Hello,

We run a travelling science show for schools and town halls. We want a ride-on powered chair that throws paper planes. Visitors sit down, drive with one hand, and aim by pointing with the other; the launcher follows. We need one machine this year and at most one a year after that. The first booking is in ten weeks, and visitors must be riding it by then.

Riders weigh up to 77 kg and put up to 200 N on their feet. Floors are indoor, hard and level. It should drive ahead at 0.7 to 0.9 m/s, move sideways without turning first, and turn on the spot; sideways may be slower. It must stand still unless the rider means to drive. An hour of rides per charge is enough.

People are rough. They will step on at the very front edge, and it must not tip over. They will push themselves up with 450 N on the front of either armrest or on any handle. Somebody will lean the launcher against a door frame, so its support must take 300 N sideways.

It holds ten darts that visitors fold from A4: 297 mm long, 104 mm across the wings, with a keel 32 mm deep, give or take 2.5 mm. We want a shot every two seconds, a launch speed that can be set from 6 to 12 m/s, and aim of 25 degrees to each side and 0 to 40 degrees up.

Our doors and lift allow 1.55 m in width, wherever the launcher points, and 1.3 m in length. Two of us load it, so 60 kg at most. Rider and attendant each need an emergency stop, latching and red on yellow as in ISO 13850, that halts it within 1 m.

We can spend about 6,000 euros on the machine. Your workshop, we gather, does machining, fabrication, woodwork and plastics, and has outside suppliers for castings, mouldings, coatings and electronics.

Regards,
The show team

## Design

**What riders will do to it**

I budget 43 kg for the machine, so 120 kg rolls. The hard cases are the abuse: 450 N on an arm's front or on a handle, 300 N sideways at the launcher, and a person on the front edge. One machine in ten weeks rules out moulds and castings.

**Moving sideways without turning**

Two driven wheels with castors can't move sideways. Four steered wheels can, but need eight motors. Omni wheels need one motor each. Three of them at 459 mm from the centre would leave the tipping line 230 mm out; four put it at 325 mm, so I take four.

They stand at 45 degrees to the rider's forward direction, and all four then push ahead. At 1.8 N m on a 63.5 mm radius, that gives 4 × 28 × 0.71 = 80 N; with the wheels on the forward and side axes only two would push, with 57 N. Rolling drag at 3% is 35 N. Limited to 85 rpm, the wheels give 0.80 m/s ahead.

**Keeping the rider's weight off the gearboxes**

If two diagonal wheels carry everything, each takes 590 N. On the gearbox's 8 mm shaft, 25 mm out, that makes 290 MPa in reversed bending, which is too much. Each wheel therefore has its own 12 mm steel axle between two bearings 55 mm apart, with about 61 MPa at the keyway. The bearings are self-aligning, because their milled blocks hang under welded tubes that won't be true. An Oldham coupling takes up the remaining offset to the motor.

**A frame for one machine**

Bolted aluminium profile needs a bracket at every joint. Sawn steel tube, 44.45 × 19.05 × 1.6 mm, is cheaper and welds in a simple jig, so the price decides for steel. Two centre tubes carry the seat. With a rider 200 mm off centre the worse one sees about 1,820 N at mid-span, or 139 MPa at the vent hole there, against 235. The open grid also has to twist a little to keep four wheels down.

The price also settles the seat: a bought mesh office chair, with its gas column in a turned taper socket. The column would swivel, so a pin on the left arm runs in an upright slot on the launcher's stand. It lets the chair sink but not turn.

**Stepping on at the front**

The footboard reaches 632 mm ahead, but the front wheels touch the floor at 325 mm. A 77 kg person at the edge tips an empty machine. Longer wheel arms would enlarge the whole base, so two swivel castors hang 15 mm off the floor under the footboard. They touch after about 3.5 degrees. The pair then carries (77 × 307 − 43 × 325) / 249 = 39 kg, and each is rated for 40 kg. A step at one corner can put nearly all of the 39 kg on one castor, which leaves no margin for a hard step, so stronger ones are needed.

**One hand drives, the other points**

A joystick on the armrest would be grabbed as a handle. Instead the right hand lies in a cupped rest on a three-axis force sensor, and pushes or twists it. Two stops 1 mm under the rest's plate take over when somebody leans on it. The wheels follow only while a fingertip holds a key at the bottom of a 15 mm deep pocket, which a flat hand can't reach.

A 38.1 × 12.7 mm aluminium bar under the right arm carries the 450 N. At the last bolt hole over the chair's bracket it sees 450 × 276 / 847 = 147 MPa, against about 275 for 6061-T6.

The left hand holds a pistol grip in a gimbal whose two axes meet at the wrist, so the hand turns without sliding. A linkage to the launcher would make the rider move its weight, so magnetic angle sensors read the grip and servos copy it. The grip's 7.94 mm arm sees 450 × 90 / 326 = 124 MPa at its pin. The two yaw bearings, 20 mm apart, take 2.0 kN each of their 2.85 kN static rating. With the push at the front end of the grip's top, 187 mm out, the arm sees 258 MPa and the bearings 4.2 kN: these must be stronger or stand further apart.

**Hanging the launcher beside the left arm**

In front, the launcher would block stepping on; behind the head, the rider couldn't sight along it. It stands 634 mm left of centre, where its guards stay at least 25 mm from the arm even at the pan stop.

The stand is square aluminium bar with two 38.1 mm high tubes on edge under a shelf. With 300 N at the pan deck, each tube sees 32 N m, or 35 MPa at its drilled section. I estimate that the whole stand yields near 800 N and springs back from 9 J. At 0.3 m/s the machine carries 5.4 J, at 0.8 m/s 38 J. Motion to the left is therefore limited to 0.3 m/s.

Pan and tilt each use a 1 N m servo through a 15:45 gear pair, which gives 2.9 N m. A 3 kg launcher whose centre lies 50 mm off the tilt axle asks 1.5 N m.

**Throwing one plane at a time**

A spring or a sling would have to hook each dart. Two sponge-covered rollers simply pinch the keel, while the wings pass above them. At 700 to 2,000 rpm their rims run at 5.1 to 14.6 m/s. A 5 g plane at 12 m/s takes only 0.36 J, so small motors with a 16:60 belt are enough.

The darts lie nested, 1.4 mm apart at the tail. A steel finger that stands out by 0.8 mm pushes only the lowest. A sprung shoe follows the keel by 3 mm each way, for folds that differ. The crank's 40 mm stroke, less a 3 mm gap, brings the nose from 38 mm to 1 mm behind the rollers' centre line. A gate over the wing rails holds the other noses back.

**Stopping and supply**

Coasting at 3% drag would take 1.1 m, so the motors brake into a resistor when power drops. One button sits at the right arm's tip and one on the rear bumper. They lie in series with the coils of two relays, so either button opens both: one disconnects the drives, and the other leaves them less than 1 A through a 33 ohm resistor. A 24 V, 8 Ah pack lies under the seat's rear edge. The boards and relays sit on and under the stand's shelf, within reach. Cables follow the tubes, with a slack loop for the grip's full lift.

**How a single machine gets made**

- Bars and tubes are sawn and drilled. Sleeves keep screws from crushing the clamped tubes.
- Flat pieces are laser-cut or, in 12 mm plywood, routed, with bends only where they save a joint.
- Gimbal, grip, pan head, rollers and the feeder's pusher and shoe are printed, and the bearing seats are then bored. This asks for roofs that print and for flat faces to start on.
- Covers are acrylic and plywood; the bumpers are hot-bent ABS that can take scuffs.
- Chair, wheels, motors, sensors and castors are bought.

**Building and servicing**

The frame is welded and primed first. Wheel units, footboard, battery, covers, stand and electrics follow, then the chair with both arms. The pan unit is built on the bench, and the launcher is then built onto its tilt axle. Once its cover is off, its motor slid back and its bearing blocks unscrewed, each axle drops out below with its wheel. The bumpers unscrew from above and at the skirts.

**Check against the email**

- Rider of 77 kg: met in the frame, column (120 kg) and wheels (100 kg each).
- Feet, 200 N: met. At the board's front edge, with one foot arm taking it all, the arm's rear bolt holes see 200 × 97 / 330 = 59 MPa, against 235.
- Speed ahead: met, 0.80 m/s once the attendant's key switch allows it. Sideways and turning on the spot: met, with 0.3 m/s to the left.
- Standing still: met only while powered and on level floors, where the motors hold the wheels until the key is pressed. Missed when switched off or after an emergency stop: there is no parking brake, so an attendant must steady the machine. Before release, each wheel motor must get a spring-applied brake, released by current or, to free somebody who is caught, by hand, and sized to hold when somebody steps on and yet not throw the rider at an emergency stop.
- Width: met, 1,380 mm with pan and tilt at their stops. Length: met, 1,161 mm with the castors turned ahead.
- Mass: 43 kg by budget, to be weighed; it may come out several kilograms heavier.
- Tipping at the front: met for the balance: at the board's corner 77 × 92 = 7,100 kg mm tips it over wheel and castor, and 43 × 457 = 19,700 holds it. Stronger castors and the foot arms under a hard step are to be worked out and tested.
- 450 N: the calculated metal parts hold, except the yaw bearings under a push on the grip's front end. The left arm's rails and posts have yet to be calculated. The printed gimbal, grip and hand rest and the chair's own arm brackets are to be tested.
- 300 N sideways: low stress in the tubes; the whole stand is to be tested. The push comes above the deck, so the pan shaft, its bearings and the printed head must first be worked out.
- Aim: met, 30 degrees each way and 0 to 45 up.
- Ten planes: met; the top keel's nose starts 11 mm above the rails, and the gate reaches 30 mm. Keel depth: met, 29 to 35 mm. A shot every two seconds: the feeder needs one second a turn; reliable feeding and launch speed are to be tested. The model still lacks a dial to set that speed.
- Emergency stops: met for latching and colour; the circuit's reliability is not yet assessed. Stopping distance: about 0.5 m estimated, to be tested.
- One hour per charge: to be tested.
- Ten weeks: open, but nothing waits for tooling. Deliveries and the missing brakes have to be scheduled.
- 6,000 euros: not costed; parts and hours must be priced before ordering. The bought chair, steel tube frame and tool-free processes serve it.

The weakest spot is the launcher's overhang. Driving ahead, it can meet a door post at 0.8 m/s, and the stand would bend. An attendant must walk along at doors. The controller therefore holds the launcher to 0.3 m/s in every direction, turns included, until the attendant allows full speed with a key switch, on open floor only, and to the left even then. The switch sits at the front edge of the stand's shelf, and its key comes out only when it is set to slow. Whether the stand takes those 5.4 J from ahead has to be worked out before release. The model still lacks the wheel brakes: their torque, their hand release and their place behind the encoders have to be worked out.

design.py (build123d, millimetres) builds the pieces and their assembly, and ends with product, the parts list, where each made piece names the folder of its shop programs. Its other words: bodies: what moves as one, the first standing still; joins: how the copies of a body hold; joints: a tree, each at 0 in the pose drawn; stops: copies that meet at the end of a range; loops: pins that close a linkage; couples: gears, screws, belts and cables; followers: pushed along until they touch; rolls: how it runs on the floor; springs: their two ends; cables: drawn only; order: each copy with the way it comes from, and how far; show: about six seconds of the product at work; along: threaded on before the wire is fixed; seat: steadied by a rider; carries: the load of its use; yearly: how many are made in a year; spec: the ratings, loads, sizes and flows of such a product; turn: leaves its place by turning; drives: what moves each axis; tools: tool points with their payload. Part 1 of 6:

FILE: design.py
"""Ride-on mesh chair on four omni wheels, with a gimballed pistol grip that aims a paper-plane launcher."""

import math
from contextlib import contextmanager

from build123d import *


# Stock and threads
SHEET_THIN, SHEET, PLATE = 1.52, 3.04, 4.76
BAR_S, BAR_M, BAR_L, ALU_WALL = 9.525, 12.7, 15.875, 1.5
PITCH = {3: 0.5, 4: 0.7, 5: 0.8, 6: 1, 8: 1.25, 10: 1.5}
CLEAR = {2.9: 3.2, 3: 3.4, 3.5: 3.9, 4: 4.5, 5: 5.5, 6: 6.6, 8: 9, 10: 11}
PILOT, PRINTED_PILOT = {2.9: 2.2, 3.5: 2.7}, {2.9: 2.5, 3.5: 3}
TIGHT, GLUE_GAP = 0.02, 0.2  # bearing seats N7; dowels glued into prints
SLEEVE_D, FRAME_SLEEVE_D = 8, 10  # keep screws from crushing tubes and pads
STOP_PIN, STOP_PIN_THREAD = (8, 15), 10
SLEEVE_PLAY, RING_RELIEF = 0.7, 1.5  # the bore between two bearings holds their sleeve in line for the shaft, and clears their inner rings
HEAD_ACCESS, TAPE = 7.5, 0.3  # an M4 cap screw passes a tube's outer wall and bears on the inner one; cloth tape
RIVET_HOLE, DOWEL, LEAD_IN, NYLON_T, END_THREAD, POST_THREAD = 3.3, 6, 0.5, 0.8, 14, 11
WASHERS = {3: (3.2, 9, 0.8), 5: (5.3, 10, 1), 6: (6.4, 18, 1.6)}  # ISO 7093, M5 ISO 7089: bore, outside, thickness
SHIM = WASHERS[5][2]
BEARINGS = {"1201": (12, 32, 10, 18.2), "6001": (12, 28, 8, 17.1), "6002": (15, 32, 9, 20.4), "608": (8, 22, 7, 12.5), "626": (6, 19, 6, 10.2)}  # bore, outside, width, inner ring
MAGNET_D, MAGNET_T, MAGNET_POCKET, MAGNET_SUNK = 6, 2.5, 6.1, 1.5

# Steel frame; the wheels lie on its axes, the chair faces 45 degrees between them
HEADING = -45
TUBE_W, TUBE_H, TUBE_WALL, TUBE_CORNER = 44.45, 19.05, 1.6, 2
GRID, FRAME_END, FRAME_LOW = 195, 500, 82
FRAME_TOP, FRAME_MID = FRAME_LOW + TUBE_H, FRAME_LOW + TUBE_H / 2
SPAN = 2 * GRID - TUBE_W
STUB = FRAME_END - GRID - TUBE_W / 2
CENTRE_TUBE, VENT = 55, 4
ANTI_TIP_AT, ANTI_TIP_D, ANTI_TIP_GAP = (596, 130), 19.05, 15  # under the footboard's front edge, as far off the floor as the skirts
CASTOR_D, CASTOR_W, CASTOR_H, CASTOR_TRAIL, CASTOR_M, CASTOR_STEM = 50, 18, 70, 22, 10, 15  # swivel castor 50 with an M10 x 15 stem
CASTOR_HEAD, CASTOR_CUP, CASTOR_SHEET, CASTOR_KING, CASTOR_HUB, CASTOR_AXLE = 36, 4, 2, 12, 22, 6
ANTI_TIP_LOW = ANTI_TIP_GAP + CASTOR_H
SEAT_PLATE, SOCKET_D, SOCKET_LOW, SOCKET_H = (150, 84), 57.15, 58, 55
BATTERY, BATTERY_Y, BATTERY_TRAY_W, STRAP_W = (150, 100, 70), 167, 170, 25
STAND_TUBE_AT, BEARERS_AT, SHELF_LEG_AT = 484, (20, 88), -88  # in the chair's frame: the stand's legs are bolted through tubes
STAND_TUBE_HALF = STAND_TUBE_AT - (GRID + TUBE_W / 2) * math.sqrt(2)

# Wheel units, along their own radius
WHEEL_D, WHEEL_W, WHEEL_AT, OMNI_ROLLERS, OMNI_ROLLER_D = 127, 38, 459, 11, 19
AXLE_Z, OMNI_TURNS = WHEEL_D / 2, (180, 180 + 180 / OMNI_ROLLERS)
INNER_TUBE_AT, OUTER_TUBE_AT = 427.5, 490.5
WHEEL_BEARING = "1201"  # self-aligning by 2.5 degrees, because the two cross tubes are welded and not machined
BLOCK_W, BLOCK_T, BLOCK_BELOW, BLOCK_CUT, BLOCK_BOLT, BLOCK_BOLT_BACK, BLOCK_RELIEF = 60, 14, 20, 16, 22, 9, 29
INNER_FACE, OUTER_FACE, WHEEL_BEARING_W = INNER_TUBE_AT + BLOCK_BOLT_BACK, OUTER_TUBE_AT - BLOCK_BOLT_BACK, BEARINGS[WHEEL_BEARING][2]
WHEEL_SPACER = (OUTER_FACE - INNER_FACE - WHEEL_W) / 2
MOTOR_FACE, BRACKET_W, BRACKET_LOW, BRACKET_END, BRACKET_BEND = 384, 80, 36, INNER_TUBE_AT + 9.5, 3.2
BRACKET_WINDOW, BRACKET_WINDOW_AT = (20, 40, 3), MOTOR_FACE + 24
GEARBOX_D, GEARBOX_L, CAN_D, CAN_L, MOTOR_PCD, MOTOR_PILOT, MOTOR_SHAFT, MOTOR_FLAT, MOTOR_SHAFT_L = 42, 46, 42.4, 66, 35, 25, 8, 7, 22  # 42 mm planetary gearbox face
COUPLING_AT, COUPLING_D, COUPLING_PART, COUPLING_TONGUE, COUPLING_CLEAR, COUPLING_SCREW = MOTOR_FACE + 10, 25, 10, (6, 4), 11, (-8, 3.5)  # Oldham coupling 25 x 30
AXLE_START, AXLE_STUB, AXLE_FLAT_L, AXLE_COLLAR_D = COUPLING_AT + 2 * COUPLING_PART, 11, 10.5, 16
AXLE_D, AXLE_SHOULDER, AXLE_L = 12, INNER_FACE - WHEEL_BEARING_W - AXLE_START, OUTER_FACE + WHEEL_BEARING_W - 0.5 - AXLE_START
KEY, KEY_L, KEYWAY_DEEP = 4, 20, 2.5  # DIN 6885 A

# Covers, bumpers and the aluminium ring that carries them
COVER_TOP, SKIN, SKIRT_LOW, PLY = 190, 3, 15, 6
COVER_UNDER = COVER_TOP - SKIN
COVER_COLOURS = ("Red", "Cream", "White", "Black")
COVER_IN, COVER_OUT, COVER_HALF, COVER_CUT = 398, 509, 126, 26
COVER_RIVET_AT, COVER_RIVET_PITCH, COVER_TAB_AT, COVER_TAB_W = 407, 33, 98, 18
SIDE_IN, SIDE_TAB, SIDE_SCREWS = 452, (130, 160), [(472, 165), (472, 135), (492, 177), (492, 127)]
CORNER_BLOCK, CORNER_BLOCK_T = (464, 119), 12  # its inner and lower edge
BUMPER_CORNER, BUMPER_LAP, BUMPER_BEND, BUMPER_SCREW_AT, BUMPER_SCREW_Z = 219, 108, 4, 114, (26, 176)
BUMPER_TAPE_AT, BUMPER_TAPE_W, BUMPER_TAPE_LEGS = 168, 43, (15, 20)
RING_AT, RING_L, RING_POST_AT, RING_SCREWS, RING_ACCESS = 396, 436, 120, (185, 205), 9.5
RING_TOP = COVER_UNDER - SHEET
RING_MID, RING_LOW = RING_TOP - BAR_L / 2, RING_TOP - BAR_L
STRUT_IN, STRUT_POST, STRUT_RIVETS, STRAP_IN = 66, CENTRE_TUBE * math.sqrt(2), (352, 372), 344
REAR_STOP, STOP_HOLE, STOP_PLATE = (428, 170), 22.3, 44  # 22 mm panel hole

# Footboard
FOOT_IN, FOOT_OUT, FOOT_HALF, FOOT_CUT, FOOT_REAR_CUT, BOARD_T, GRIP_SHEET = 405, 632, 218, 32, 16, 12, 1
FOOT_ARM_AT, FOOT_ARM_IN, FOOT_ARM_OUT, FOOT_BOLTS = 190, 440, 610, (535, 590)
FOOT_Z, FOOT_SINK = FRAME_TOP + TUBE_H, 11.2  # ISO 10642 M5
PATCH, PATCH_AT, EDGE_TAPE_LAP = (68, 72), (450, 118), 8

# Chair: centre lines of the frames' left halves
LIFT_LOW, LIFT_D, LIFT_TUBE, LIFT_CONE, LIFT_ROD, LIFT_TOP = 53, 50, 185, 60, 28, 362  # gas lift 50/28, 1:20 tapers
MECHANISM, MECHANISM_LOW, SEAT_UNDER, SEAT_BEARERS = (-45, 235, 85), 328, 375, (20, 200)
SEAT_LINE = [(-102, 0, 440), (-99, 90, 442), (-87, 172, 447), (-50, 226, 452), (20, 242, 455), (110, 246, 455), (200, 243, 449), (272, 226, 433), (320, 176, 419), (341, 92, 413), (346, 0, 411)]
SEAT_RIM, SEAT_SAG = (54, 32), 26
BACK_LINE = [(-275, 0, 965), (-269, 90, 963), (-254, 172, 957), (-237, 211, 918), (-215, 207, 828), (-190, 202, 755), (-161, 203, 682), (-138, 205, 618), (-140, 195, 560), (-164, 148, 524), (-184, 75, 516), (-190, 0, 514)]
BACK_RIM, BACK_PROUD, BACK_DISH = (58, 38), 11, 46
MESH_PITCH, MESH_BAND, MESH_T = 12, 8.5, 1.2
LUMBAR, LUMBAR_SLOT, SPINE_FACE = (578, 662), (614, 636), -216
SPINE = [(-40, 332), (-150, 340), (-228, 395), (-256, 480), (-250, 548), (SPINE_FACE, 548), (SPINE_FACE, 470), (-196, 415), (-140, 376), (-40, 370)]
ARM_ROOT, ARM_ROOT_Y, ARM_IN, ARM_OUT = (-155, 500), 240, 280, 325
ARM_SIDE = [(-204, 478), (-172, 448), (-92, 458), (52, 638), (52, 666), (-48, 650)]
ARM_Z, ARM_RISE, ARM_HEAD, ARM_BUTTON, ARM_CAP = 664, 9, (-90, 132, 270, 325, 8), (-50, 572), (-150, 484)

# Right arm, in the arms' sloping frame
PAD, PAD_AT, PAD_BOLTS, PAD_SEAM = (272, 82, 24), [(6, -296), (282, -287)], (66, 112), 5
ARM_SPINE, ARM_SPINE_Y, ARM_SPINE_W, ARM_SPINE_T, ARM_SPINE_TIE = (-90, 408), -292, 38.1, 12.7, (-75, PAD_AT[0][1])
ARM_BOARD = [(-100, -326), (140, -326), (160, -318), (335, -318), (355, -340.5), (410, -340.5), (410, -372), (428, -372), (436, -340), (436, -290), (424, -250), (160, -256), (140, -266), (-100, -266)]
PAD_TOP = BOARD_T + PAD[2]
SENSOR, SENSOR_AT, SENSOR_BOSS, SENSOR_BOLTS = (70, 66, 12), (320, -292), (18, 1), [(305, -281), (305, -303)]
OVERLOAD_STOPS, OVERLOAD_GAP = [(245, y) for _, y in SENSOR_BOLTS], 1
CARRIER_Z = PAD_TOP + SENSOR[2]
REST_Z, REST_T = CARRIER_Z + SHEET, 4
REST_PLATE = [(220, -326), (232, -347), (345, -356), (368, -325), (366, -286), (324, -240), (246, -240)]
REST_BOLTS = [(349, -316), (349, -281)]
CUP_AT, CUP_R, CUP_END, CUP_TAIL = (292, -288), 34, 45, 48
CUP_WALL, CUP_LEDGE = [(0, 18), (12, 13), (26, 10), (40, 9)], (21, 16)  # height, thickness
CRADLE_AT, CRADLE_POSTS, CRADLE_H = (281, -270), 19, 24
CRADLE_BOSS, CRADLE_SCREW_Z, CRADLE_POCKET = (7, 5), 19.6, (25, 15)
CRADLE_PLAY = (0.4, 1, 1, 1)  # one socket locates the cradle; the others take up what two prints differ by
RUN_KEY, RUN_KEY_LEADS = (20, 1.2), 5
ARM_STOP, STOP_BRACKET, STOP_BRACKET_WALL, STOP_BRACKET_BOLTS = (388, -356), (363, 421, -382, -330), 8, [(417, -338), (417, -362), (368, -334)]

# Left arm frame and tray, in the same frame
LEFT_AT, RAIL_GAUGE, ARM_RAIL, CROSS_BARS = 298, 66, (-108, 138), (-75, 122)
ARM_POSTS, UPPER_RAIL, UPPER_RAIL_Z, UPPER_RAIL_H = (78, 132), (70, 212), 71, 19.05
TRAY, TRAY_HALF, TRAY_RIM, TRAY_H, TRAY_FLOOR, TRAY_BOLT = (-92, 70, 136), 76, 20, 36, 4, 25
CHEEK_BLOCK = [(175, 48), (193, 27), (254, 27), (258, 34), (258, 88), (251, 95), (193, 95), (175, 86)]
CHEEK_T, CHEEK_BOLTS, WRIST = 22, (184, 205), (225, 67)
SENSOR_BOARD, SENSOR_SLOT = (16, 34, 1.6), (9, 12.4)

# Gimbal and grip, from the wrist
PITCH_RANGE, YAW_RANGE, TRIGGER_RANGE = 45, 30, 4
YOKE_OUT, YOKE_T, HUB_D, HUB_T, HUB_PCD = RAIL_GAUGE - BAR_M / 2 - 1, 10, 31, 4, 23
BRIDGE_LOW, BRIDGE_TOP, PITCH_STOP_R, PITCH_STOP_D, YAW_STOP_R = -73, -44, 30, 10, 23.5
YOKE_SIDE = [(-34, 26), (-8, 32), (30, 22), (42, -4), (30, BRIDGE_TOP), (30, BRIDGE_LOW), (-24, BRIDGE_LOW), (-24, -40), (-34, -20)]
YOKE_SCREWS, YOKE_SCREW_SUNK = [(27, -56), (39, -66)], 2.6  # in the front of the bridge, on either side
LINER_T, LINER_LOW, LINER_SCREWS = 2, -38, [(-25, 9), (-12, -31), (32, -4), (25, -29)]
PITCH_BEARING, YAW_BEARING, JOURNAL_L = "608", "6002", 8.5  # they bear a rider who leans on the grip
YAW_PIN_D, YAW_COLLAR_D, YAW_COLLAR_H, YAW_M, YAW_THREAD = BEARINGS[YAW_BEARING][0], 19, 4, 8, 19
YAW_ARM_T, YAW_ARM_BOSS, YAW_SHIM = 7.94, 20, (YAW_PIN_D, 21, 1)  # shim ring DIN 988
YAW_CAP, YAW_CAP_BOLT, YAW_SENSOR_Z = (30, 52, 11), 21, 9
GRIP_LOW, GRIP_HALF, GRIP_WALL = -74, 15, 3
GRIP_SIDE = [(47, GRIP_LOW), (104, GRIP_LOW), (122, -32), (127, 22), (128, 31), (175, 31), (184, 46), (187, 77), (60, 77), (64, 62)]
GRIP_WINDOW = [(127, 36), (172, 36), (179, 48), (180, 65), (127, 63)]
FINGERS, FINGER_R = [(128, -20), (130, 0), (132, 20)], 11
GRIP_BOLTS, GRIP_FEET, GRIP_CABLE = [(76, 66), (66, -52)], [(57, -8), (96, 8)], (80, 10)
GRIP_BUSH = 14
TRIGGER_AT, TRIGGER_T, TRIGGER_TAIL = (134, 68), 8, (115, 121.5, 27)
SWITCH_AT, SPRING_AT, SPRING_D, SPRING_WIRE, SPRING_L, SPRING_FREE = (104.8, 52.5), (100, 34), 5, 0.4, 15, 19
SWITCH_LUGS = {"COM": -8, "NO": 0.8, "NC": 8}  # microswitch 20 x 10 x 6.4
PLUNGER_Z, ADJUSTER_OUT = SWITCH_AT[1] - 2.5, 1
LAMP_PANEL_AT, LAMP_PANEL_LEAN, LAMP_PANEL, LAMP_AT, LAMP_BOLTS = (87, 86), 45, (46, -8, 96), (14, 58), [(88, 70), (110, 70)]
LAMP_WEB = [(82, 81), (82, 64), (117, 64), (116, 82), (99, 126), (90, 129)]

# Stand and shelf, in the chair's frame
SHELF_TOP = 350
SHELF = [(-185, 380), (-160, 355), (135, 355), (135, 552), (99, 576), (99, 694), (9, 694), (9, 648), (-100, 648), (-185, 530)]
INNER_LEGS, OUTER_LEGS = [(x, x + GRID * math.sqrt(2)) for x in BEARERS_AT], [(x, STAND_TUBE_AT) for x in (*BEARERS_AT, SHELF_LEG_AT)]
BEARER_H, BEARER_END, LEG_THREAD = 38.1, 12, 18
SHELF_WINDOWS = [((54, 468), (46, 124)), ((54, 612), (46, 124)), ((-50, 604), (62, 62)), ((-46, 484), (48, 36))]  # lightening, and air for the boards and the converter
TIE_GAP, TIE_FLOAT, TIE_PIN_L, TIE_SLOT = 7, 12, 25, SLEEVE_D + 0.2  # the chair's arm may lie so far off its place, across and in height
TIE_FACE = LEFT_AT + RAIL_GAUGE + BAR_M / 2 + TIE_GAP
BRACE_TOP, BRACE_FOOT, BRACE_END = 598, (72, 375), 9
DRIVER, DRIVERS_AT, CONTROL, CONTROL_AT = (100, 60), [(66, 436), (66, 500)], (100, 90), (-75, 465)
BOARD_HOLE_IN, BOARD_LIFT, PCB = 5, 8, 1.6
MOTOR_PLUGS, POWER_PLUG, LINK_PLUG = [(x, -16) for x in (-30, -10, 10, 30)], (-43, 11), (0, 24)
CONTROL_PLUGS = {"supply": (-42, 29), "relay": (-42, 19), "line relay": (-42, 9), "home": (42, -18), "rear stop": (-42, -19), "arm stop": (-42, -29), "force": (-20, 22), "pitch": (-26, 36), "yaw": (-13, 36), "wheels": (-16, -21), "launcher": (18, -21),
                 "encoder 1": (8, 22), "encoder 2": (26, 22), "encoder 3": (8, 36), "encoder 4": (26, 36), "trigger": (42, 6), "lamp": (42, -6), "key": (42, -29), "servo supply": (2, -36), "pan": (18, -36), "tilt": (30, -36)}
SUPPLY_PITCH, STOP_PITCH, SIGNAL_PITCH = 3, 2.5, 2  # Molex Micro-Fit, JST XA and JST PH plugs
HOOD, HOOD_H, HOOD_FLANGE, HOOD_T, HOOD_BEND, HOOD_ARCH, HOOD_BOLTS = (4, 132, 402, 534), 76, 11, 1, 2, 48, (44, 116)
CONVERTER_AT, BUS_AT, RELAY_AT, FUSE_AT, MAIN_SWITCH_AT = (-50, 606), (-72, 528), (-156, 462), (-156, 515), (-150, 395)
LOGIC_FUSE_AT, RESISTOR_AT, RESISTOR_HOLE = (-132, 566), (-108, 392), (9.9, 9.15)
LINE_RELAY_AT, PRECHARGE_AT = (-120, 468), (-60, 440)  # under the shelf
KEY_SWITCH_AT, KEY_SWITCH_DEEP, KEY_LUG, KEY_BARREL = (118, 372), 24, 3, (8, 12)  # at the shelf's front edge, for the attendant
BUS_WAYS, BUS_POLE, BUS_H = (-25, -15, -5, 5, 15, 25), 6, 18
LEVER_PIVOT, LEVER_THROW = 3.5, 8
LEAD_PLUG, LEAD_PITCH, ARM_PLUG_AT, ARM_PLUG_LEAN, MOTOR_PLUG_AT = (18, 8, 6), 2.5, (164, -340, -30), 40, (197, 45, 104.5)

# Pan and tilt unit, from where its axes meet
PAN_AT, TILT_POSE, PAN_RANGE, TILT_RANGE, OVERRUN = (46, 634, 647), 20, 30, 45, 5  # the guards stay 25 clear of the left arm up to the hard stops
MODULE, WHEEL_TEETH, PINION_TEETH, GEAR_W, BACKLASH = 2, 45, 15, 12, 0.3
GEAR_DISTANCE = MODULE * (WHEEL_TEETH + PINION_TEETH) / 2
PAN_DECK, PAN_DECK_LOW, DECK_POST_Y = (-45, 80, 56), -110, 48
HOUSING_D, HOUSING_H, HOUSING_PCD, HOUSING_BORE, HOUSING_RELIEF, PAN_FLANGE_D, PAN_FLANGE_T, PAN_FLANGE_PCD = 44.45, 32, 36, 16, 24, 36, 4, 27
SERVO_CASE, SERVO_EAR, SERVO_HOLES, SERVO_HORN, HORN_BOLT = (-30.3, 10.1, 10, -26.7, 10), 2.5, [(x, y) for x in (-34.85, 14.65) for y in (-5, 5)], 17.5, 7  # standard servo
GROMMET, GROMMET_Z, LEAD_GROOVE, LEAD_WINDOW = (3, 5.5, 4), -22.7, (4.5, 6.4), 10  # where the servo's lead leaves its end wall, and the way for both
PAN_GEAR_LOW = PAN_DECK_LOW - SERVO_EAR + SERVO_HORN
PAN_STOP_R, TILT_STOP_R, TILT_STOP_BOSS, TILT_STOP_DEEP, SECTOR_BOLT, SECTOR_HALF = 33, 24, 18, 19, 15, 25

# Launcher, from the tilt axis: x along the shot
GAUGE, TOP_RAIL, TOP_RAIL_Z, SPARE_HOLE, LOW_RAIL, LOW_RAIL_Z, REAR_POST, POST_LOW = 40, (-201, 127), 96, 60, (-177, 200), 31, -170, -12
POST_OUT = GAUGE + BAR_M / 2
LOW_RAIL_Y, DECK_Z, WING_Z = POST_OUT + BAR_M / 2, LOW_RAIL_Z + BAR_M / 2, TOP_RAIL_Z + BAR_M / 2
HEAD_HALF = POST_OUT - SERVO_HORN
TILT_SPACER = GAUGE - BAR_M / 2 - HEAD_HALF
ROLLER_DECK_BOLTS, FEEDER_DECK_BOLTS = (36, 190), (-150, -30)
ROLLER_AT, ROLLER_D, TYRE_T, ROLLER_LOW, ROLLER_TOP, ROLLER_HUB_LOW = (155, 70), 133.6, 3, 70, 88, 46.5
BELT_Z, BELT_D, ROLLER_PULLEY, MOTOR_PULLEY, ROLLER_MOTOR_AT = 50.5, 2, 60, 16, (70.5, 23)
PULLEY_LOW, PULLEY_H, PULLEY_SET, SMALL_SHAFT, ROLLER_MOTOR_BOLT = 42.5, 11, 3, 3.175, 12.5  # 540 motor face
GUARD_R, GUARD_T, GUARD_Z, GUARD_WRAP, GUARD_MID, GUARD_LAP, GUARD_LAP_H = 76, 1, (22, 96), 226, 71, 24, 66
GUARD_RING_W, GUARD_RING_H, GUARD_RING_BOLTS = 9, 14, (-95, 0, 95)
BRIDGE_T, BRIDGE_FOOT, BRIDGE_UNDER, BRIDGE_H, BRIDGE_HUMP, BRIDGE_LEAD, BRIDGE_HEEL = 14, ROLLER_TOP, WING_Z + 8, 119, 134, 3, 18
CRANK_AT, CRANK_D, CRANK_R, CRANK_FACE, CRANK_T, CRANK_HUB, CRANK_HUB_D, ROD_L, ROD_W = (-203, 38), 48, 20, -23, 5, 7, 16, 165, 9
FEED_MOTOR_FACE, FEED_MOTOR_PCD, FEED_SHAFT, FEED_FLAT, MOUNT_T, MOUNT_BOLTS = -5, 22, 6, 5.5, 4, [(-152, 8), (-140, 8)]
HOME_R, HOME_SENSOR = 19, (12, 14, 3)  # the crank's magnet and its Hall switch
FEEDER_TOP = DECK_Z + PLATE
PUSHER_Z, PUSHER_PIN_Z, SLIDE_AT, SLIDE_L, SLIDE_PITCH, CARRIAGE_BOLTS = FEEDER_TOP + 10, 57, -35, 80, 20, (10, 15)  # 9 mm profile rail
ROD_SLOPE = math.degrees(math.asin((PUSHER_PIN_Z - CRANK_AT[1]) / (ROD_L - CRANK_R)))
PUSHER_AT = CRANK_AT[0] + (ROD_L - CRANK_R) * math.cos(math.radians(ROD_SLOPE))
PLANE_TAIL, PLANE_L, PLANE_SPAN, KEEL_H, KEEL_T, PAPER, PLANE_FLIGHT = -180, 297, 104, 32, (0.6, 5), 0.5, 600  # folded from A4
STACKED, STACK_PITCH, STACK_FAN = 9, 1.4, 0.64  # from plane to plane: at the tail, and in degrees
FOLD_Z, STACK_PLAY = WING_Z - KEEL_H, 2
GATE_AT, GATE_HALF, GATE_GAP, GATE_LEAD, GATE_TOP = PLANE_TAIL + PLANE_L + STACK_PLAY, 11, 2.5, (3, 1), 132  # the noses wait 24 behind the rollers' bite; the gap is set off the wing rails
GATE_BOLT, GATE_BOLT_Z, GATE_ADJUST = 6, 124, 2.5
KEEL_GUIDE, KEEL_GUIDE_HALF, KEEL_GUIDE_BOLTS, KEEL_GUIDE_NOTCH = (92, 118), 7, (98, 112), [(2, FOLD_Z - 1), (2, 80), (5.5, 87)]
FINGER_GAP, FINGER_H, FINGER_T, FINGER_BOLT_Z, FINGER_ADJUST = 3, 0.8, 0.76, 64.5, 1  # drawn back, the finger lets the next keel drop onto the shoe; it is lower than the stack's pitch
FINGER_AT = PLANE_TAIL - FINGER_GAP
SHOE_PIVOT, SHOE_W, SHOE_H, SHOE_HEEL, SHOE_FLAT, SHOE_RAMP, SHOE_RANGE, SHOE_STOP_R = (-96, 62), 10, 8, 59.5, 6, 10, 2, 35  # it follows keels from 29 to 35 deep
SHOE_SPRING_AT, SHOE_SPRING_D, SHOE_SPRING_WIRE, SHOE_SPRING_L, SHOE_SPRING_FREE = (-111, 53.6), 3.9, 0.3, 10, 14.5
PUSHER_ARM, PUSHER_HALF, PUSHER_FLOOR, PUSHER_SEAT, PUSHER_NOTCH = -143, 10, 55.5, PUSHER_Z + 7.6, [(2.5, 66), (2.5, 76), (8.5, 84)]
INSERT_D, INSERT_HOLE = 4, 7  # heat-set inserts M3 x 5
FENCE_BLOCK, FENCE_BOLTS, FENCE, FENCE_Y, FENCE_Z = (-206, PLANE_TAIL - 0.3), (-196, -186.5), (-220, -52), 60.5, 126
PERCH, DUCK_AT, DUCK_TURN, DUCK_HEAD, DUCK_HEAD_R, HELMET_R = (-128, -48, 141), -108, -15, (12, 0, 50), 18, 21

UP, DOWN, AHEAD, BACK, LEFT, RIGHT = (0, 0, 1), (0, 0, -1), (1, 0, 0), (-1, 0, 0), (0, 1, 0), (0, -1, 0)
BOTH = (-1, 1)
ON_FACE = (Align.CENTER, Align.CENTER, Align.MIN)


def seat_of(bearing):
    """Diameter and depth of a bearing's seat."""
    _, outside, width, _ = BEARINGS[bearing]
    return outside - TIGHT, width


def polar(r, angle):
    return r * math.cos(math.radians(angle)), r * math.sin(math.radians(angle))


def facing(point, way, across=None):
    """The place at a point whose z axis runs along way."""
    return Plane(origin=point, z_dir=way, x_dir=across).location


def side(y):
    """The plane at y, for a sketch in x and z that is extruded to the LEFT."""
    return Plane.XZ.offset(-y)


def mirrored(half):
    return [*half, *[(x, -y) for x, y in reversed(half) if y]]


def drill(points, way, d, depth):
    with Locations(*[facing(p, way) for p in points]):
        Cylinder(d / 2, depth, align=ON_FACE, mode=Mode.SUBTRACT)


def tap(points, way, m, depth):
    """A blind thread, with its core hole three pitches deeper."""
    drill(points, way, m - PITCH[m], depth + 3 * PITCH[m])
    drill(points, way, m, depth)


def boss(points, way, d, height):
    with Locations(*[facing(p, way) for p in points]):
        Cylinder(d / 2, height, align=ON_FACE)


def block(x0, x1, y0, y1, z0, z1, mode=Mode.ADD):
    with Locations(((x0 + x1) / 2, (y0 + y1) / 2, (z0 + z1) / 2)):
        Box(abs(x1 - x0), abs(y1 - y0), abs(z1 - z0), mode=mode)


def outline(points, plane=Plane.XY, corner=0):
    with BuildSketch(plane) as sketch:
        Polygon(*points, align=None)
        if corner:
            fillet(sketch.vertices(), corner)
    return sketch.sketch


def windows(openings, thick, corner):
    """Rounded openings, (middle, size) each, through a plate."""
    with BuildSketch() as cut:
        for at, size in openings:
            with Locations(at):
                RectangleRounded(*size, corner)
    extrude(cut.sketch, thick, mode=Mode.SUBTRACT)


def section(w, h, x, wall=0, corner=0):
    """A bar or tube's section across x."""
    with BuildSketch(Plane.YZ.offset(x)) as sketch:
        if corner:
            RectangleRounded(w, h, corner)
            RectangleRounded(w - 2 * wall, h - 2 * wall, corner - wall, mode=Mode.SUBTRACT)
        else:
            Rectangle(w, h)
            if wall:
                Rectangle(w - 2 * wall, h - 2 * wall, mode=Mode.SUBTRACT)
    return sketch.sketch


def turned(profile):
    """Half a section in radius and z, to be revolved about z."""
    return outline(profile, Plane.XZ)


def arc_slot(plane, r, start, end, d=DOWEL):
    """The slot in which a pin at radius r runs from start to end, and stops there."""
    play = 0.2
    short = math.degrees(play / r)
    with BuildSketch(plane) as sketch:
        SlotArc(Edge.make_three_point_arc(*[polar(r, a) for a in (start + short, (start + end) / 2, end - short)]), d + 2 * play)
    return sketch.sketch


def gear(teeth, plane, first=0):
    """Involute teeth of 20 degrees; the first tooth's middle lies at that angle."""
    pitch = MODULE * teeth / 2
    base, root, tip = pitch * math.cos(math.radians(20)), pitch - 1.25 * MODULE, pitch + MODULE
    involute = lambda r: math.degrees(math.tan(math.acos(min(base / r, 1))) - math.acos(min(base / r, 1)))
    half = lambda r: 90 / teeth - math.degrees(BACKLASH / 4 / pitch) + involute(pitch) - involute(r)
    start = max(base, root)
    radii = (start, (start + tip) / 2, tip)
    with BuildSketch(plane) as sketch:
        with BuildLine():
            for k in range(teeth):
                mid, after = first + 360 * k / teeth, first + 360 * (k + 1) / teeth
                for way in BOTH:
                    ThreePointArc(*[polar(r, mid + way * half(r)) for r in radii])
                    if start > root:
                        Line(polar(root, mid + way * half(start)), polar(start, mid + way * half(start)))
                Line(polar(tip, mid - half(tip)), polar(tip, mid + half(tip)))
                Line(polar(root, mid + half(start)), polar(root, after - half(start)))
        make_face()
    return sketch.sketch


def sloped(x, z):
    """A point of the arms' sloping frame, in the chair's."""
    (ax, az), (bx, bz) = polar(x, ARM_RISE), polar(z, ARM_RISE + 90)
    return ax + bx, ARM_Z + az + bz


def slanted(r, s):
    """A point of a wheel unit, in the frame of the side next to it."""
    return (r + s) / math.sqrt(2), (r - s) / math.sqrt(2)


TIE_TOP = sloped(CROSS_BARS[0], BAR_M / 2)
BRACE_L = math.hypot(BRACE_FOOT[0] - TIE_TOP[0], BRACE_TOP - BRACE_FOOT[1])


# ---------------------------------------------------------------- welded frame


def long_tube(legs=()):
    with BuildPart() as tube:
        extrude(section(TUBE_W, TUBE_H, -FRAME_END, TUBE_WALL, TUBE_CORNER), 2 * FRAME_END)
        if legs:
            sleeved_holes([GRID + x * math.sqrt(2) for x in legs])
    return tube.part


def make_long_tube():
    return long_tube()


def make_drilled_long_tube():
    """Carries the stand's two inner legs."""
    return long_tube(BEARERS_AT)


def make_inner_tube():
    with BuildPart() as tube:
        extrude(section(TUBE_W, TUBE_H, -SPAN / 2, TUBE_WALL, TUBE_CORNER), SPAN)
        drill([(0, 0, -TUBE_H / 2)], UP, VENT, 2 * TUBE_WALL)  # lets the air out while it is welded shut
    return tube.part


def make_stub_tube():
    with BuildPart() as tube:
        extrude(section(TUBE_W, TUBE_H, 0, TUBE_WALL, TUBE_CORNER), STUB)
    return tube.part


def sleeved_holes(along):
    """The sleeve drops in from above; the screw has room in it for what welding shifts."""
    drill([(x, 0, TUBE_H / 2) for x in along], DOWN, FRAME_SLEEVE_D + 0.2, TUBE_H / 2)
    drill([(x, 0, -TUBE_H / 2) for x in along], UP, CLEAR[6], TUBE_H / 2)


def make_cross_tube():
    with BuildPart() as tube:
        extrude(section(TUBE_H, TUBE_H, -SPAN / 2, TUBE_WALL, TUBE_CORNER), SPAN)
        sleeved_holes([s * BLOCK_BOLT for s in BOTH])
    return tube.part


def make_frame_sleeve():
    return spacer(CLEAR[6], FRAME_SLEEVE_D, TUBE_H - TUBE_WALL)


def make_foot_arm():
    with BuildPart() as tube:
        extrude(section(TUBE_H, TUBE_H, FOOT_ARM_IN, TUBE_WALL, TUBE_CORNER), FOOT_ARM_OUT - FOOT_ARM_IN)
        sleeved_holes(FOOT_BOLTS)
    return tube.part


def make_tube_plug():
    """Along x, with its head outside the tube's end; the ribs are drawn as squeezed."""
    bore = TUBE_H - 2 * TUBE_WALL
    with BuildPart() as plug:
        for x, length, width, corner in [(0, 3, TUBE_H, TUBE_CORNER), (-12, 12, bore - 2, 1), *[(-3.5 * k, 1.5, bore + 0.04, 1) for k in (1, 2, 3)]]:
            with BuildSketch(Plane.YZ.offset(x)):
                RectangleRounded(width, width, corner)
            extrude(amount=length)
    return plug.part


def make_foot_bar():
    """Ties the foot arms' front ends and carries the anti-tip castors."""
    half = FOOT_ARM_AT - TUBE_H / 2
    with BuildPart() as tube:
        extrude(section(TUBE_H, TUBE_H, -half, TUBE_WALL, TUBE_CORNER), 2 * half)
        drill([(s * ANTI_TIP_AT[1], 0, -TUBE_H / 2) for s in BOTH], UP, CLEAR[CASTOR_M], 2 * TUBE_WALL)  # vents, and room for the tap
    return tube.part


def make_anti_tip_foot():
    """Its castor meets the floor when someone steps on the footboard, which lies ahead of the wheels, and rolls over what lies in the way."""
    return spacer(CASTOR_M, ANTI_TIP_D, FRAME_TOP - ANTI_TIP_LOW)


CASTOR_WHEEL_AT = (CASTOR_TRAIL, 0, CASTOR_D / 2 - CASTOR_H)


def make_castor_head():
    """It seats on z = 0; the king pin is riveted over under the fork."""
    with BuildPart() as head:
        boss([(0, 0, 0)], DOWN, CASTOR_HEAD, CASTOR_CUP)
        fillet(head.edges().sort_by(Axis.Z)[-1], CASTOR_CUP / 2)
        boss([(0, 0, 0)], DOWN, CASTOR_KING, CASTOR_CUP + CASTOR_SHEET + 0.4)
        boss([(0, 0, -CASTOR_CUP - CASTOR_SHEET - 0.4)], DOWN, CASTOR_KING + 5, 2)
        boss([(0, 0, 0)], UP, CASTOR_M, CASTOR_STEM)
        chamfer(head.edges().sort_by(Axis.Z)[-1], 1)
    return head.part


def make_castor_fork():
    """Its legs trail along x to the axle."""
    top, (x, _, z), half = -CASTOR_CUP - 0.2, CASTOR_WHEEL_AT, CASTOR_HUB / 2 + CASTOR_SHEET
    with BuildPart() as fork:
        with BuildSketch(Plane.XY.offset(top)):
            Circle(CASTOR_HEAD / 2)
            Rectangle(0.7 * CASTOR_HEAD, 2 * half)
            Circle(CASTOR_KING / 2 + 0.1, mode=Mode.SUBTRACT)
        extrude(amount=-CASTOR_SHEET)
        for s in BOTH:
            extrude(outline([(-0.35 * CASTOR_HEAD, top), (-0.35 * CASTOR_HEAD, top - CASTOR_SHEET), (x - 6, z - 4), (x + 7, z + 2), (0.35 * CASTOR_HEAD, top)], side(s * half)), CASTOR_SHEET, dir=(0, -s, 0))
            boss([(x, s * half, z)], (0, -s, 0), 2.6 * CASTOR_AXLE, CASTOR_SHEET)
            boss([(x, s * half, z)], (0, s, 0), 1.7 * CASTOR_AXLE, 0.4 * CASTOR_AXLE)
        boss([(x, -half, z)], LEFT, CASTOR_AXLE, 2 * half)
    return fork.part


def make_castor_wheel():
    with BuildPart() as wheel:
        with Locations(facing(CASTOR_WHEEL_AT, LEFT)):
            Cylinder(CASTOR_D / 2, CASTOR_W)
            fillet(wheel.edges().filter_by(GeomType.CIRCLE), 0.2 * CASTOR_W)
            Cylinder(0.37 * CASTOR_D, CASTOR_W, mode=Mode.SUBTRACT)
            Cylinder(0.37 * CASTOR_D, CASTOR_W / 2)  # web
            Cylinder(1.15 * CASTOR_AXLE, CASTOR_HUB - 0.4)
            Cylinder(CASTOR_AXLE / 2 + 0.1, CASTOR_HUB, mode=Mode.SUBTRACT)
    return wheel.part


def make_ring_post():
    with BuildPart() as post:
        Cylinder(BAR_M / 2, RING_LOW - FRAME_TOP, align=ON_FACE)
        tap([(0, 0, RING_LOW - FRAME_TOP)], DOWN, 5, 13)
    return post.part


def make_seat_plate():
    with BuildPart() as plate:
        with BuildSketch():
            RectangleRounded(*SEAT_PLATE, 8)
            Circle(SOCKET_D / 2 - 0.6, mode=Mode.SUBTRACT)
        extrude(amount=PLATE)
    return plate.part


def make_seat_socket():
    """Takes the gas lift's 1:20 taper; its collar rests on the seat plate."""
    mouth = LIFT_D / 2 - (LIFT_LOW + LIFT_CONE - SOCKET_LOW - SOCKET_H) / 40
    collar, body = FRAME_TOP + PLATE - SOCKET_LOW, SOCKET_D / 2 - 0.75
    with BuildPart() as socket:
        revolve(turned([(mouth - SOCKET_H / 40, 0), (body - 1, 0), (body, 1), (body, collar), (SOCKET_D / 2 + 2.5, collar), (SOCKET_D / 2 + 2.5, SOCKET_H), (mouth, SOCKET_H)]), Axis.Z)
    return socket.part


def make_stand_tube():
    """Mitred into the frame's left corner, under the stand's outer legs."""
    half = STAND_TUBE_HALF
    with BuildPart() as tube:
        extrude(section(TUBE_W, TUBE_H, -half - TUBE_W, TUBE_WALL, TUBE_CORNER), 2 * (half + TUBE_W))
        for s in BOTH:
            split(bisect_by=Plane(origin=(s * half, 0, 0), z_dir=(-s, 1, 0)))
        sleeved_holes([SHELF_LEG_AT, *BEARERS_AT])
    return tube.part


def make_battery_tray():
    with BuildPart() as tray:
        with BuildSketch():
            RectangleRounded(BATTERY_TRAY_W, BATTERY[1], 6)
        extrude(amount=SHEET_THIN)
        windows([((0, -16), (56, 40))], SHEET_THIN, 8)  # lightening
    return tray.part


# ---------------------------------------------------------------- wheel units

MOTOR_HOLES = [polar(MOTOR_PCD / 2, a) for a in range(45, 360, 90)]


def make_bearing_block():
    """The bearing goes in from z = 0, the face toward the wheel; y is up."""
    outside, width = seat_of(WHEEL_BEARING)
    top, half = FRAME_LOW - AXLE_Z, BLOCK_W / 2
    with BuildPart() as housing:
        extrude(outline([(-half, top), (-half, BLOCK_CUT - BLOCK_BELOW), (BLOCK_CUT - half, -BLOCK_BELOW), (half - BLOCK_CUT, -BLOCK_BELOW), (half, BLOCK_CUT - BLOCK_BELOW), (half, top)]), BLOCK_T, dir=DOWN)
        revolve(turned([(0, 0), (outside / 2 + LEAD_IN, 0), (outside / 2, -LEAD_IN), (outside / 2, -width), (BLOCK_RELIEF / 2, -width), (BLOCK_RELIEF / 2, -BLOCK_T), (0, -BLOCK_T)]), Axis.Z, mode=Mode.SUBTRACT)
        tap([(s * BLOCK_BOLT, top, -BLOCK_BOLT_BACK) for s in BOTH], RIGHT, 5, 14)
    return housing.part


def make_axle():
    """From the motor's end along z: a flatted stub for the coupling, collar, bearing seats, keyway."""
    r, stub, collar = AXLE_D / 2, MOTOR_SHAFT / 2, AXLE_COLLAR_D / 2
    with BuildPart() as axle:
        revolve(turned([(0, 0), (stub - LEAD_IN, 0), (stub, LEAD_IN), (stub, AXLE_STUB), (collar, AXLE_STUB), (collar, AXLE_SHOULDER), (r, AXLE_SHOULDER), (r, AXLE_L - LEAD_IN), (r - LEAD_IN, AXLE_L), (0, AXLE_L)]), Axis.Z)
        block(MOTOR_FLAT - stub, stub, -stub, stub, 0, AXLE_FLAT_L, Mode.SUBTRACT)
        tap([(0, 0, AXLE_L)], DOWN, 6, END_THREAD)
        with BuildSketch(Plane.YZ.offset(r - KEYWAY_DEEP)):
            with Locations((0, WHEEL_AT - AXLE_START)):
                SlotOverall(KEY_L, KEY, rotation=90)
        extrude(amount=KEYWAY_DEEP, mode=Mode.SUBTRACT)
    return axle.part


def make_coupling_hub():
    """A slit hub with a D-bore, its back on z = 0; the tongue lies along y."""
    r, (wide, high), (x, seat) = COUPLING_D / 2, COUPLING_TONGUE, COUPLING_SCREW
    middle = COUPLING_PART / 2
    with BuildPart() as hub:
        Cylinder(r, COUPLING_PART + high, align=ON_FACE)
        for s in BOTH:
            block(s * wide / 2, s * r, -r, r, COUPLING_PART, COUPLING_PART + high, Mode.SUBTRACT)
        drill([(0, 0, COUPLING_PART)], UP, COUPLING_CLEAR, high)
        drill([(0, 0, 0)], UP, MOTOR_SHAFT, COUPLING_PART)
        block(MOTOR_FLAT - MOTOR_SHAFT / 2, MOTOR_SHAFT / 2 + 1, -3, 3, 0, COUPLING_PART)
        block(-r, 0, -0.5, 0.5, 0, COUPLING_PART, Mode.SUBTRACT)
        drill([(x, seat, middle)], LEFT, 6, r)
        drill([(x, 0, middle)], LEFT, CLEAR[3], r)
        drill([(x, 0, middle)], RIGHT, 3, r)
    return hub.part


def make_coupling_disc():
    """Slides on both tongues, and so takes up 0.5 mm of offset and 1 degree between gearbox and axle."""
    r, (wide, high) = COUPLING_D / 2, COUPLING_TONGUE
    with BuildPart() as disc:
        Cylinder(r, COUPLING_PART, align=ON_FACE)
        drill([(0, 0, 0)], UP, COUPLING_CLEAR, COUPLING_PART)
        block(-wide / 2, wide / 2, -r, r, 0, high + 0.3, Mode.SUBTRACT)
        block(-r, r, -wide / 2, wide / 2, COUPLING_PART - high - 0.3, COUPLING_PART, Mode.SUBTRACT)
    return disc.part


def spacer(bore, outside, length):
    with BuildPart() as ring:
        Cylinder(outside / 2, length, align=ON_FACE)
        drill([(0, 0, 0)], UP, bore, length)
    return ring.part


def make_wheel_spacer():
    return spacer(AXLE_D + 0.2, AXLE_COLLAR_D - 0.5, WHEEL_SPACER)


def make_motor_bracket():
    """Lies on shims on the inner cross tube and hangs down inside it; the origin is the middle of the gearbox's face."""
    top, reach = FRAME_TOP + SHIM - AXLE_Z + SHEET, BRACKET_END - MOTOR_FACE
    with BuildPart() as bracket:
        with BuildSketch(side(-BRACKET_W / 2)) as bent:
            Polygon((0, BRACKET_LOW - AXLE_Z), (SHEET, BRACKET_LOW - AXLE_Z), (SHEET, top - SHEET), (reach, top - SHEET), (reach, top), (0, top), align=None)
            fillet(bent.vertices().sort_by_distance((SHEET, top - SHEET, 0))[0], BRACKET_BEND)
            fillet(bent.vertices().sort_by_distance((0, top, 0))[0], BRACKET_BEND + SHEET)
        extrude(amount=BRACKET_W, dir=LEFT)
        drill([(0, 0, 0)], AHEAD, MOTOR_PILOT + 0.3, SHEET)
        drill([(0, y, z) for y, z in MOTOR_HOLES], AHEAD, CLEAR[4], SHEET)
        drill([(INNER_TUBE_AT - MOTOR_FACE, s * BLOCK_BOLT, top) for s in BOTH], DOWN, CLEAR[5] + 0.5, SHEET)  # play, to set the motor in line
        with BuildSketch(Plane.XY.offset(top)):
            with Locations((BRACKET_WINDOW_AT - MOTOR_FACE, 0)):
                RectangleRounded(*BRACKET_WINDOW)  # over the coupling
        extrude(amount=-SHEET, mode=Mode.SUBTRACT)
    return bracket.part


def make_wheel_motor():
    with BuildPart() as motor:
        tail = -GEARBOX_L - CAN_L
        revolve(turned([(0, 2), (MOTOR_PILOT / 2, 2), (MOTOR_PILOT / 2, 0), (GEARBOX_D / 2 - 1, 0), (GEARBOX_D / 2, -1), (GEARBOX_D / 2, -GEARBOX_L), (CAN_D / 2 - 2, -GEARBOX_L), (CAN_D / 2, -GEARBOX_L - 3),
                        (CAN_D / 2, -GEARBOX_L - 6), (22.3, -GEARBOX_L - 6), (22.3, -GEARBOX_L - 40), (CAN_D / 2, -GEARBOX_L - 40), (CAN_D / 2, tail + 2), (CAN_D / 2 - 2, tail), (13, tail), (12, tail - 9), (0, tail - 9)]), Axis.Z)  # gearbox, can, flux ring, encoder cap
        for seam in (6, GEARBOX_L - 5):
            revolve(turned([(GEARBOX_D / 2 - 0.4, -seam), (GEARBOX_D, -seam), (GEARBOX_D, -seam - 0.5), (GEARBOX_D / 2 - 0.4, -seam - 0.5)]), Axis.Z, mode=Mode.SUBTRACT)
        for s in BOTH:
            block(s * CAN_D / 2, s * (CAN_D / 2 - 3), -7, 7, tail + 15, tail + 21, Mode.SUBTRACT)  # cooling slots
            block(-2.4, 2.4, s * 16 - 0.3, s * 16 + 0.3, tail - 8, tail)  # terminals
        drill([(x, y, 0) for x, y in MOTOR_HOLES], DOWN, 4, 6)
        drill([(0, 0, 2)], DOWN, MOTOR_SHAFT + 0.1, 12)
    return motor.part


def flatted_shaft(d, low, high, flat, across):
    with BuildPart() as shaft:
        boss([(0, 0, low)], UP, d, high - low)
        if flat:
            block(across - d / 2, d, -d, d, high - flat, high, Mode.SUBTRACT)
    return shaft.part


def make_wheel_motor_shaft():
    return flatted_shaft(MOTOR_SHAFT, -10, MOTOR_SHAFT_L, 12, MOTOR_FLAT)


def make_omni_rollers():
    """One row of barrel rollers, each on two ball bearings; one lies on the x axis."""
    at, half = (WHEEL_D - OMNI_ROLLER_D) / 2, 11
    end = math.sqrt((WHEEL_D / 2) ** 2 - half**2) - at
    with BuildPart() as barrel:
        with BuildSketch():
            with BuildLine():
                ThreePointArc((end, -half), (OMNI_ROLLER_D / 2, 0), (end, half))
                Polyline((end, half), (0, half), (0, -half), (end, -half))
            make_face()
        revolve(axis=Axis.Y)
    with BuildPart() as row:
        with BuildSketch(Plane.XY.offset(-1.5)):
            RegularPolygon(at + 1.5, OMNI_ROLLERS, major_radius=False, rotation=180 / OMNI_ROLLERS)
            RegularPolygon(at - 1.5, OMNI_ROLLERS, major_radius=False, rotation=180 / OMNI_ROLLERS, mode=Mode.SUBTRACT)
        extrude(amount=3)
        with PolarLocations(at, OMNI_ROLLERS):
            add(barrel.part)
    return row.part

def make_omni_wheel():
    """Keyed hub and two star plates; the rows of rollers are staggered by half a pitch."""
    at = (WHEEL_D - OMNI_ROLLER_D) / 2
    with BuildPart() as wheel:
        Cylinder(17, WHEEL_W)
        for s, turn in zip(BOTH, OMNI_TURNS):
            with BuildSketch(Plane.XY.offset(s * WHEEL_W / 4)):
                Circle(at + 5.5)
                with PolarLocations(at + 4, OMNI_ROLLERS, turn):
                    Rectangle(OMNI_ROLLER_D + 10, 23, mode=Mode.SUBTRACT)
                with PolarLocations(30, 6, turn):
                    Circle(7, mode=Mode.SUBTRACT)
            extrude(amount=3, both=True)
            with BuildSketch(Plane.XY.offset(s * WHEEL_W / 4)):
                RegularPolygon(at + 1.5, OMNI_ROLLERS, major_radius=False, rotation=turn + 180 / OMNI_ROLLERS)
                RegularPolygon(at - 1.5, OMNI_ROLLERS, major_radius=False, rotation=turn + 180 / OMNI_ROLLERS, mode=Mode.SUBTRACT)
            extrude(amount=1.5, both=True, mode=Mode.SUBTRACT)  # the pins' seats
        drill([(0, 0, -WHEEL_W / 2)], UP, AXLE_D + 0.03, WHEEL_W)
        block(0, AXLE_D / 2 + 1.8, -KEY / 2, KEY / 2, -WHEEL_W / 2, WHEEL_W / 2, Mode.SUBTRACT)
    return wheel.part


def make_key():
    with BuildPart() as key:
        with BuildSketch():
            SlotOverall(KEY_L, KEY)
        extrude(amount=KEY)
    return key.part


# ---------------------------------------------------------------- ring, covers, bumpers, footboard


def make_ring_rail():
    with BuildPart() as rail:
        extrude(section(BAR_L, BAR_L, -RING_L / 2, ALU_WALL), RING_L)
        top = BAR_L / 2
        drill([(s * RING_POST_AT, 0, top) for s in BOTH], DOWN, RING_ACCESS, top)
        drill([(s * RING_POST_AT, 0, -top) for s in BOTH], UP, CLEAR[6], top)  # M5, with room for what welding shifts
        drill([(s * x, 0, top) for s in BOTH for x in RING_SCREWS], DOWN, PILOT[3.5], top)
        drill([(0, 0, top)], DOWN, RIVET_HOLE, top)
    return rail.part


def make_strut():
    with BuildPart() as strut:
        extrude(section(BAR_L, BAR_L, STRUT_IN, ALU_WALL), RING_AT - BAR_L / 2 - STRUT_IN)
        top = BAR_L / 2
        drill([(STRUT_POST, 0, top)], DOWN, RING_ACCESS, top)
        drill([(STRUT_POST, 0, -top)], UP, CLEAR[6], top)
        drill([(x, 0, top) for x in STRUT_RIVETS], DOWN, RIVET_HOLE, top)
    return strut.part


def make_strap():
    with BuildPart() as strap:
        extrude(outline(mirrored([(STRAP_IN, BAR_L / 2), (RING_AT + BAR_L / 2, BAR_L / 2)]), corner=2), SHEET_THIN)
        drill([(x, 0, 0) for x in (*STRUT_RIVETS, RING_AT)], UP, RIVET_HOLE, SHEET_THIN)
    return strap.part


COVER_RIVETS = [(COVER_RIVET_AT, (k - 2.5) * COVER_RIVET_PITCH) for k in range(6)]
COVER_RAIL_HOLES = mirrored([slanted(RING_AT, s) for s in RING_SCREWS])


def make_cover_rail():
    """Carries a cover's top and ties two rails of the ring; its tongues lie on their ends."""
    inner, outer, tip = RING_AT - BAR_L / 2, RING_AT + BAR_L / 2, RING_SCREWS[0] - 9
    shoulder = COVER_HALF - COVER_CUT - 1
    knee = (COVER_IN + 1 - shoulder) / math.sqrt(2)
    with BuildPart() as rail:
        extrude(outline(mirrored([(COVER_IN + 1, shoulder), slanted(inner, knee), slanted(inner, tip), slanted(outer, tip), slanted(outer, knee + 20), (COVER_IN + 21, shoulder - 8)]), corner=2), SHEET)
        drill([(x, y, 0) for x, y in COVER_RIVETS], UP, RIVET_HOLE, SHEET)
        drill([(x, y, 0) for x, y in COVER_RAIL_HOLES], UP, CLEAR[3.5], SHEET)
    return rail.part


def make_cover_top():
    with BuildPart() as top:
        extrude(outline(mirrored([(COVER_IN, COVER_HALF - COVER_CUT), (COVER_IN + COVER_CUT, COVER_HALF), (COVER_OUT, COVER_HALF)])), SKIN)
        for s in BOTH:
            block(COVER_OUT - PLY - 0.1, COVER_OUT, s * COVER_TAB_AT - COVER_TAB_W / 2 - 0.1, s * COVER_TAB_AT + COVER_TAB_W / 2 + 0.1, 0, SKIN, Mode.SUBTRACT)
        drill([(x, y, 0) for x, y in COVER_RIVETS], UP, RIVET_HOLE + 0.3, SKIN)  # wide, so that the rivets don't crack the acrylic
    return top.part


def make_skirt():
    """Drawn flat, y up from the floor."""
    with BuildPart() as skirt:
        block(-COVER_HALF, COVER_HALF, SKIRT_LOW, COVER_UNDER, 0, PLY)
        for s in BOTH:
            block(s * COVER_TAB_AT - COVER_TAB_W / 2, s * COVER_TAB_AT + COVER_TAB_W / 2, COVER_UNDER, COVER_TOP, 0, PLY)
            block(s * COVER_HALF, s * (COVER_HALF - PLY), SIDE_TAB[0] - 0.05, SIDE_TAB[1] + 0.05, 0, PLY, Mode.SUBTRACT)
        drill([(s * BUMPER_SCREW_AT, z, PLY) for s in BOTH for z in BUMPER_SCREW_Z], DOWN, PILOT[2.9], PLY)
    return skirt.part


def cover_side(screwed=()):
    """Drawn flat, y up from the floor; it stands on the outer cross tube."""
    with BuildPart() as cheek:
        block(SIDE_IN, COVER_OUT - PLY, FRAME_TOP, COVER_UNDER, 0, PLY)
        block(COVER_OUT - PLY, COVER_OUT, *SIDE_TAB, 0, PLY)
        if screwed:
            drill([(x, y, 0) for x, y in screwed], UP, CLEAR[2.9], PLY)
    return cheek.part


def make_cover_side():
    return cover_side()


def make_front_cover_side():
    """Beside the footboard, where no bumper shields it."""
    return cover_side(SIDE_SCREWS)


def make_corner_block():
    """Drawn like the side; the front side and the skirt are screwed to it."""
    inner, low = CORNER_BLOCK
    with BuildPart() as corner:
        block(inner, COVER_OUT - PLY, low, COVER_UNDER - 1, 0, CORNER_BLOCK_T)
        drill([(x, y, 0) for x, y in SIDE_SCREWS], UP, PRINTED_PILOT[2.9], CORNER_BLOCK_T)
        drill([(COVER_OUT - PLY, BUMPER_SCREW_Z[1], CORNER_BLOCK_T / 2)], BACK, PRINTED_PILOT[2.9], 8)
    return corner.part


BUMPER_OUT = COVER_OUT + SKIN
BUMPER_OUTER_CORNER = slanted(BUMPER_OUT, BUMPER_CORNER + SKIN * math.tan(math.radians(22.5)))


def make_bumper_wall():
    """One strip with two hot bends; its ends lap over the skirts."""
    inner = mirrored([slanted(COVER_OUT, BUMPER_LAP), slanted(COVER_OUT, BUMPER_CORNER)])
    outer = mirrored([slanted(BUMPER_OUT, BUMPER_LAP), BUMPER_OUTER_CORNER])
    with BuildPart() as wall:
        with BuildSketch(Plane.XY.offset(SKIRT_LOW)) as strip:
            Polygon(*inner, *reversed(outer), align=None)
            for corners, r in ((inner[1:3], BUMPER_BEND), (outer[1:3], BUMPER_BEND + SKIN)):
                fillet([strip.vertices().sort_by_distance((*p, 0))[0] for p in corners], r)
        extrude(amount=COVER_UNDER - SKIRT_LOW)
        x, y = slanted(BUMPER_OUT, BUMPER_SCREW_AT)
        for s in BOTH:
            drill([(x, s * y, z) for z in BUMPER_SCREW_Z], (-1, -s, 0), CLEAR[2.9] + 0.4, SKIN)
    return wall.part


def bumper_top(stop=False, legs=False):
    edge = COVER_HALF + 1
    with BuildPart() as top:
        extrude(outline(mirrored([slanted((RING_AT - BAR_L / 2) * math.sqrt(2) - edge, edge), slanted(BUMPER_OUT, edge), BUMPER_OUTER_CORNER])), SKIN)
        drill([(RING_AT, s * y, 0) for s in BOTH for y in RING_SCREWS], UP, CLEAR[3.5], SKIN)
        if stop:
            drill([(*REAR_STOP, 0)], UP, STOP_HOLE, SKIN)
        if legs:
            reach = BAR_L / 2 + 1.5
            for along, out in OUTER_LEGS:
                block(RING_AT - BAR_L, out + reach, -along - reach, -along + reach, 0, SKIN, Mode.SUBTRACT)
    return top.part


def make_right_bumper_top():
    return bumper_top()


def make_rear_bumper_top():
    return bumper_top(stop=True)


def make_left_bumper_top():
    return bumper_top(legs=True)  # slotted, so that it pulls off past the stand's outer legs


def make_bumper_tape():
    """Folded over the edge between top and wall, which runs along y."""
    flat, down = BUMPER_TAPE_LEGS
    with BuildPart() as tape:
        extrude(outline([(-flat, 0), (0, 0), (0, -down), (TAPE, -down), (TAPE, TAPE), (-flat, TAPE)], side(0)), BUMPER_TAPE_W / 2, both=True)
    return tape.part


def make_stop_plate():
    with BuildPart() as plate:
        with BuildSketch():
            RectangleRounded(STOP_PLATE, STOP_PLATE + 16, 3)
            Circle(STOP_HOLE / 2, mode=Mode.SUBTRACT)
        extrude(amount=1)
    return plate.part


FOOT_OUTLINE = mirrored([(FOOT_IN, FOOT_HALF - FOOT_REAR_CUT), (FOOT_IN + FOOT_REAR_CUT, FOOT_HALF), (FOOT_OUT - FOOT_CUT, FOOT_HALF), (FOOT_OUT, FOOT_HALF - FOOT_CUT)])
FOOT_HOLES = [(x, s * FOOT_ARM_AT) for s in BOTH for x in FOOT_BOLTS]


def make_footboard():
    with BuildPart() as board:
        extrude(outline(FOOT_OUTLINE), BOARD_T)
        with Locations(*[(x, y, BOARD_T) for x, y in FOOT_HOLES]):
            CounterSinkHole(CLEAR[5] / 2, FOOT_SINK / 2, counter_sink_angle=90)
    return board.part


def make_grip_sheet():
    with BuildPart() as sheet:
        extrude(outline(FOOT_OUTLINE), GRIP_SHEET)
    return sheet.part


def make_edge_tape():
    """Binds the sheet to the board's three outer edges."""
    top = BOARD_T + GRIP_SHEET
    with BuildPart() as tape:
        extrude(offset(outline(FOOT_OUTLINE), TAPE, kind=Kind.INTERSECTION, mode=Mode.PRIVATE), top + TAPE)
        extrude(outline(FOOT_OUTLINE), top, mode=Mode.SUBTRACT)
        extrude(offset(outline(FOOT_OUTLINE), -EDGE_TAPE_LAP, mode=Mode.PRIVATE), top + TAPE, mode=Mode.SUBTRACT)
        split(bisect_by=Plane.YZ.offset(FOOT_IN + FOOT_REAR_CUT + 4))
    return tape.part


def make_heel_patch():
    with BuildPart() as patch:
        with BuildSketch():
            RectangleRounded(*PATCH, 8)
        extrude(amount=GRIP_SHEET)
    return patch.part


def make_battery():
    with BuildPart() as pack:
        Box(*BATTERY, align=ON_FACE)
        fillet(pack.edges(), 4)
    return pack.part
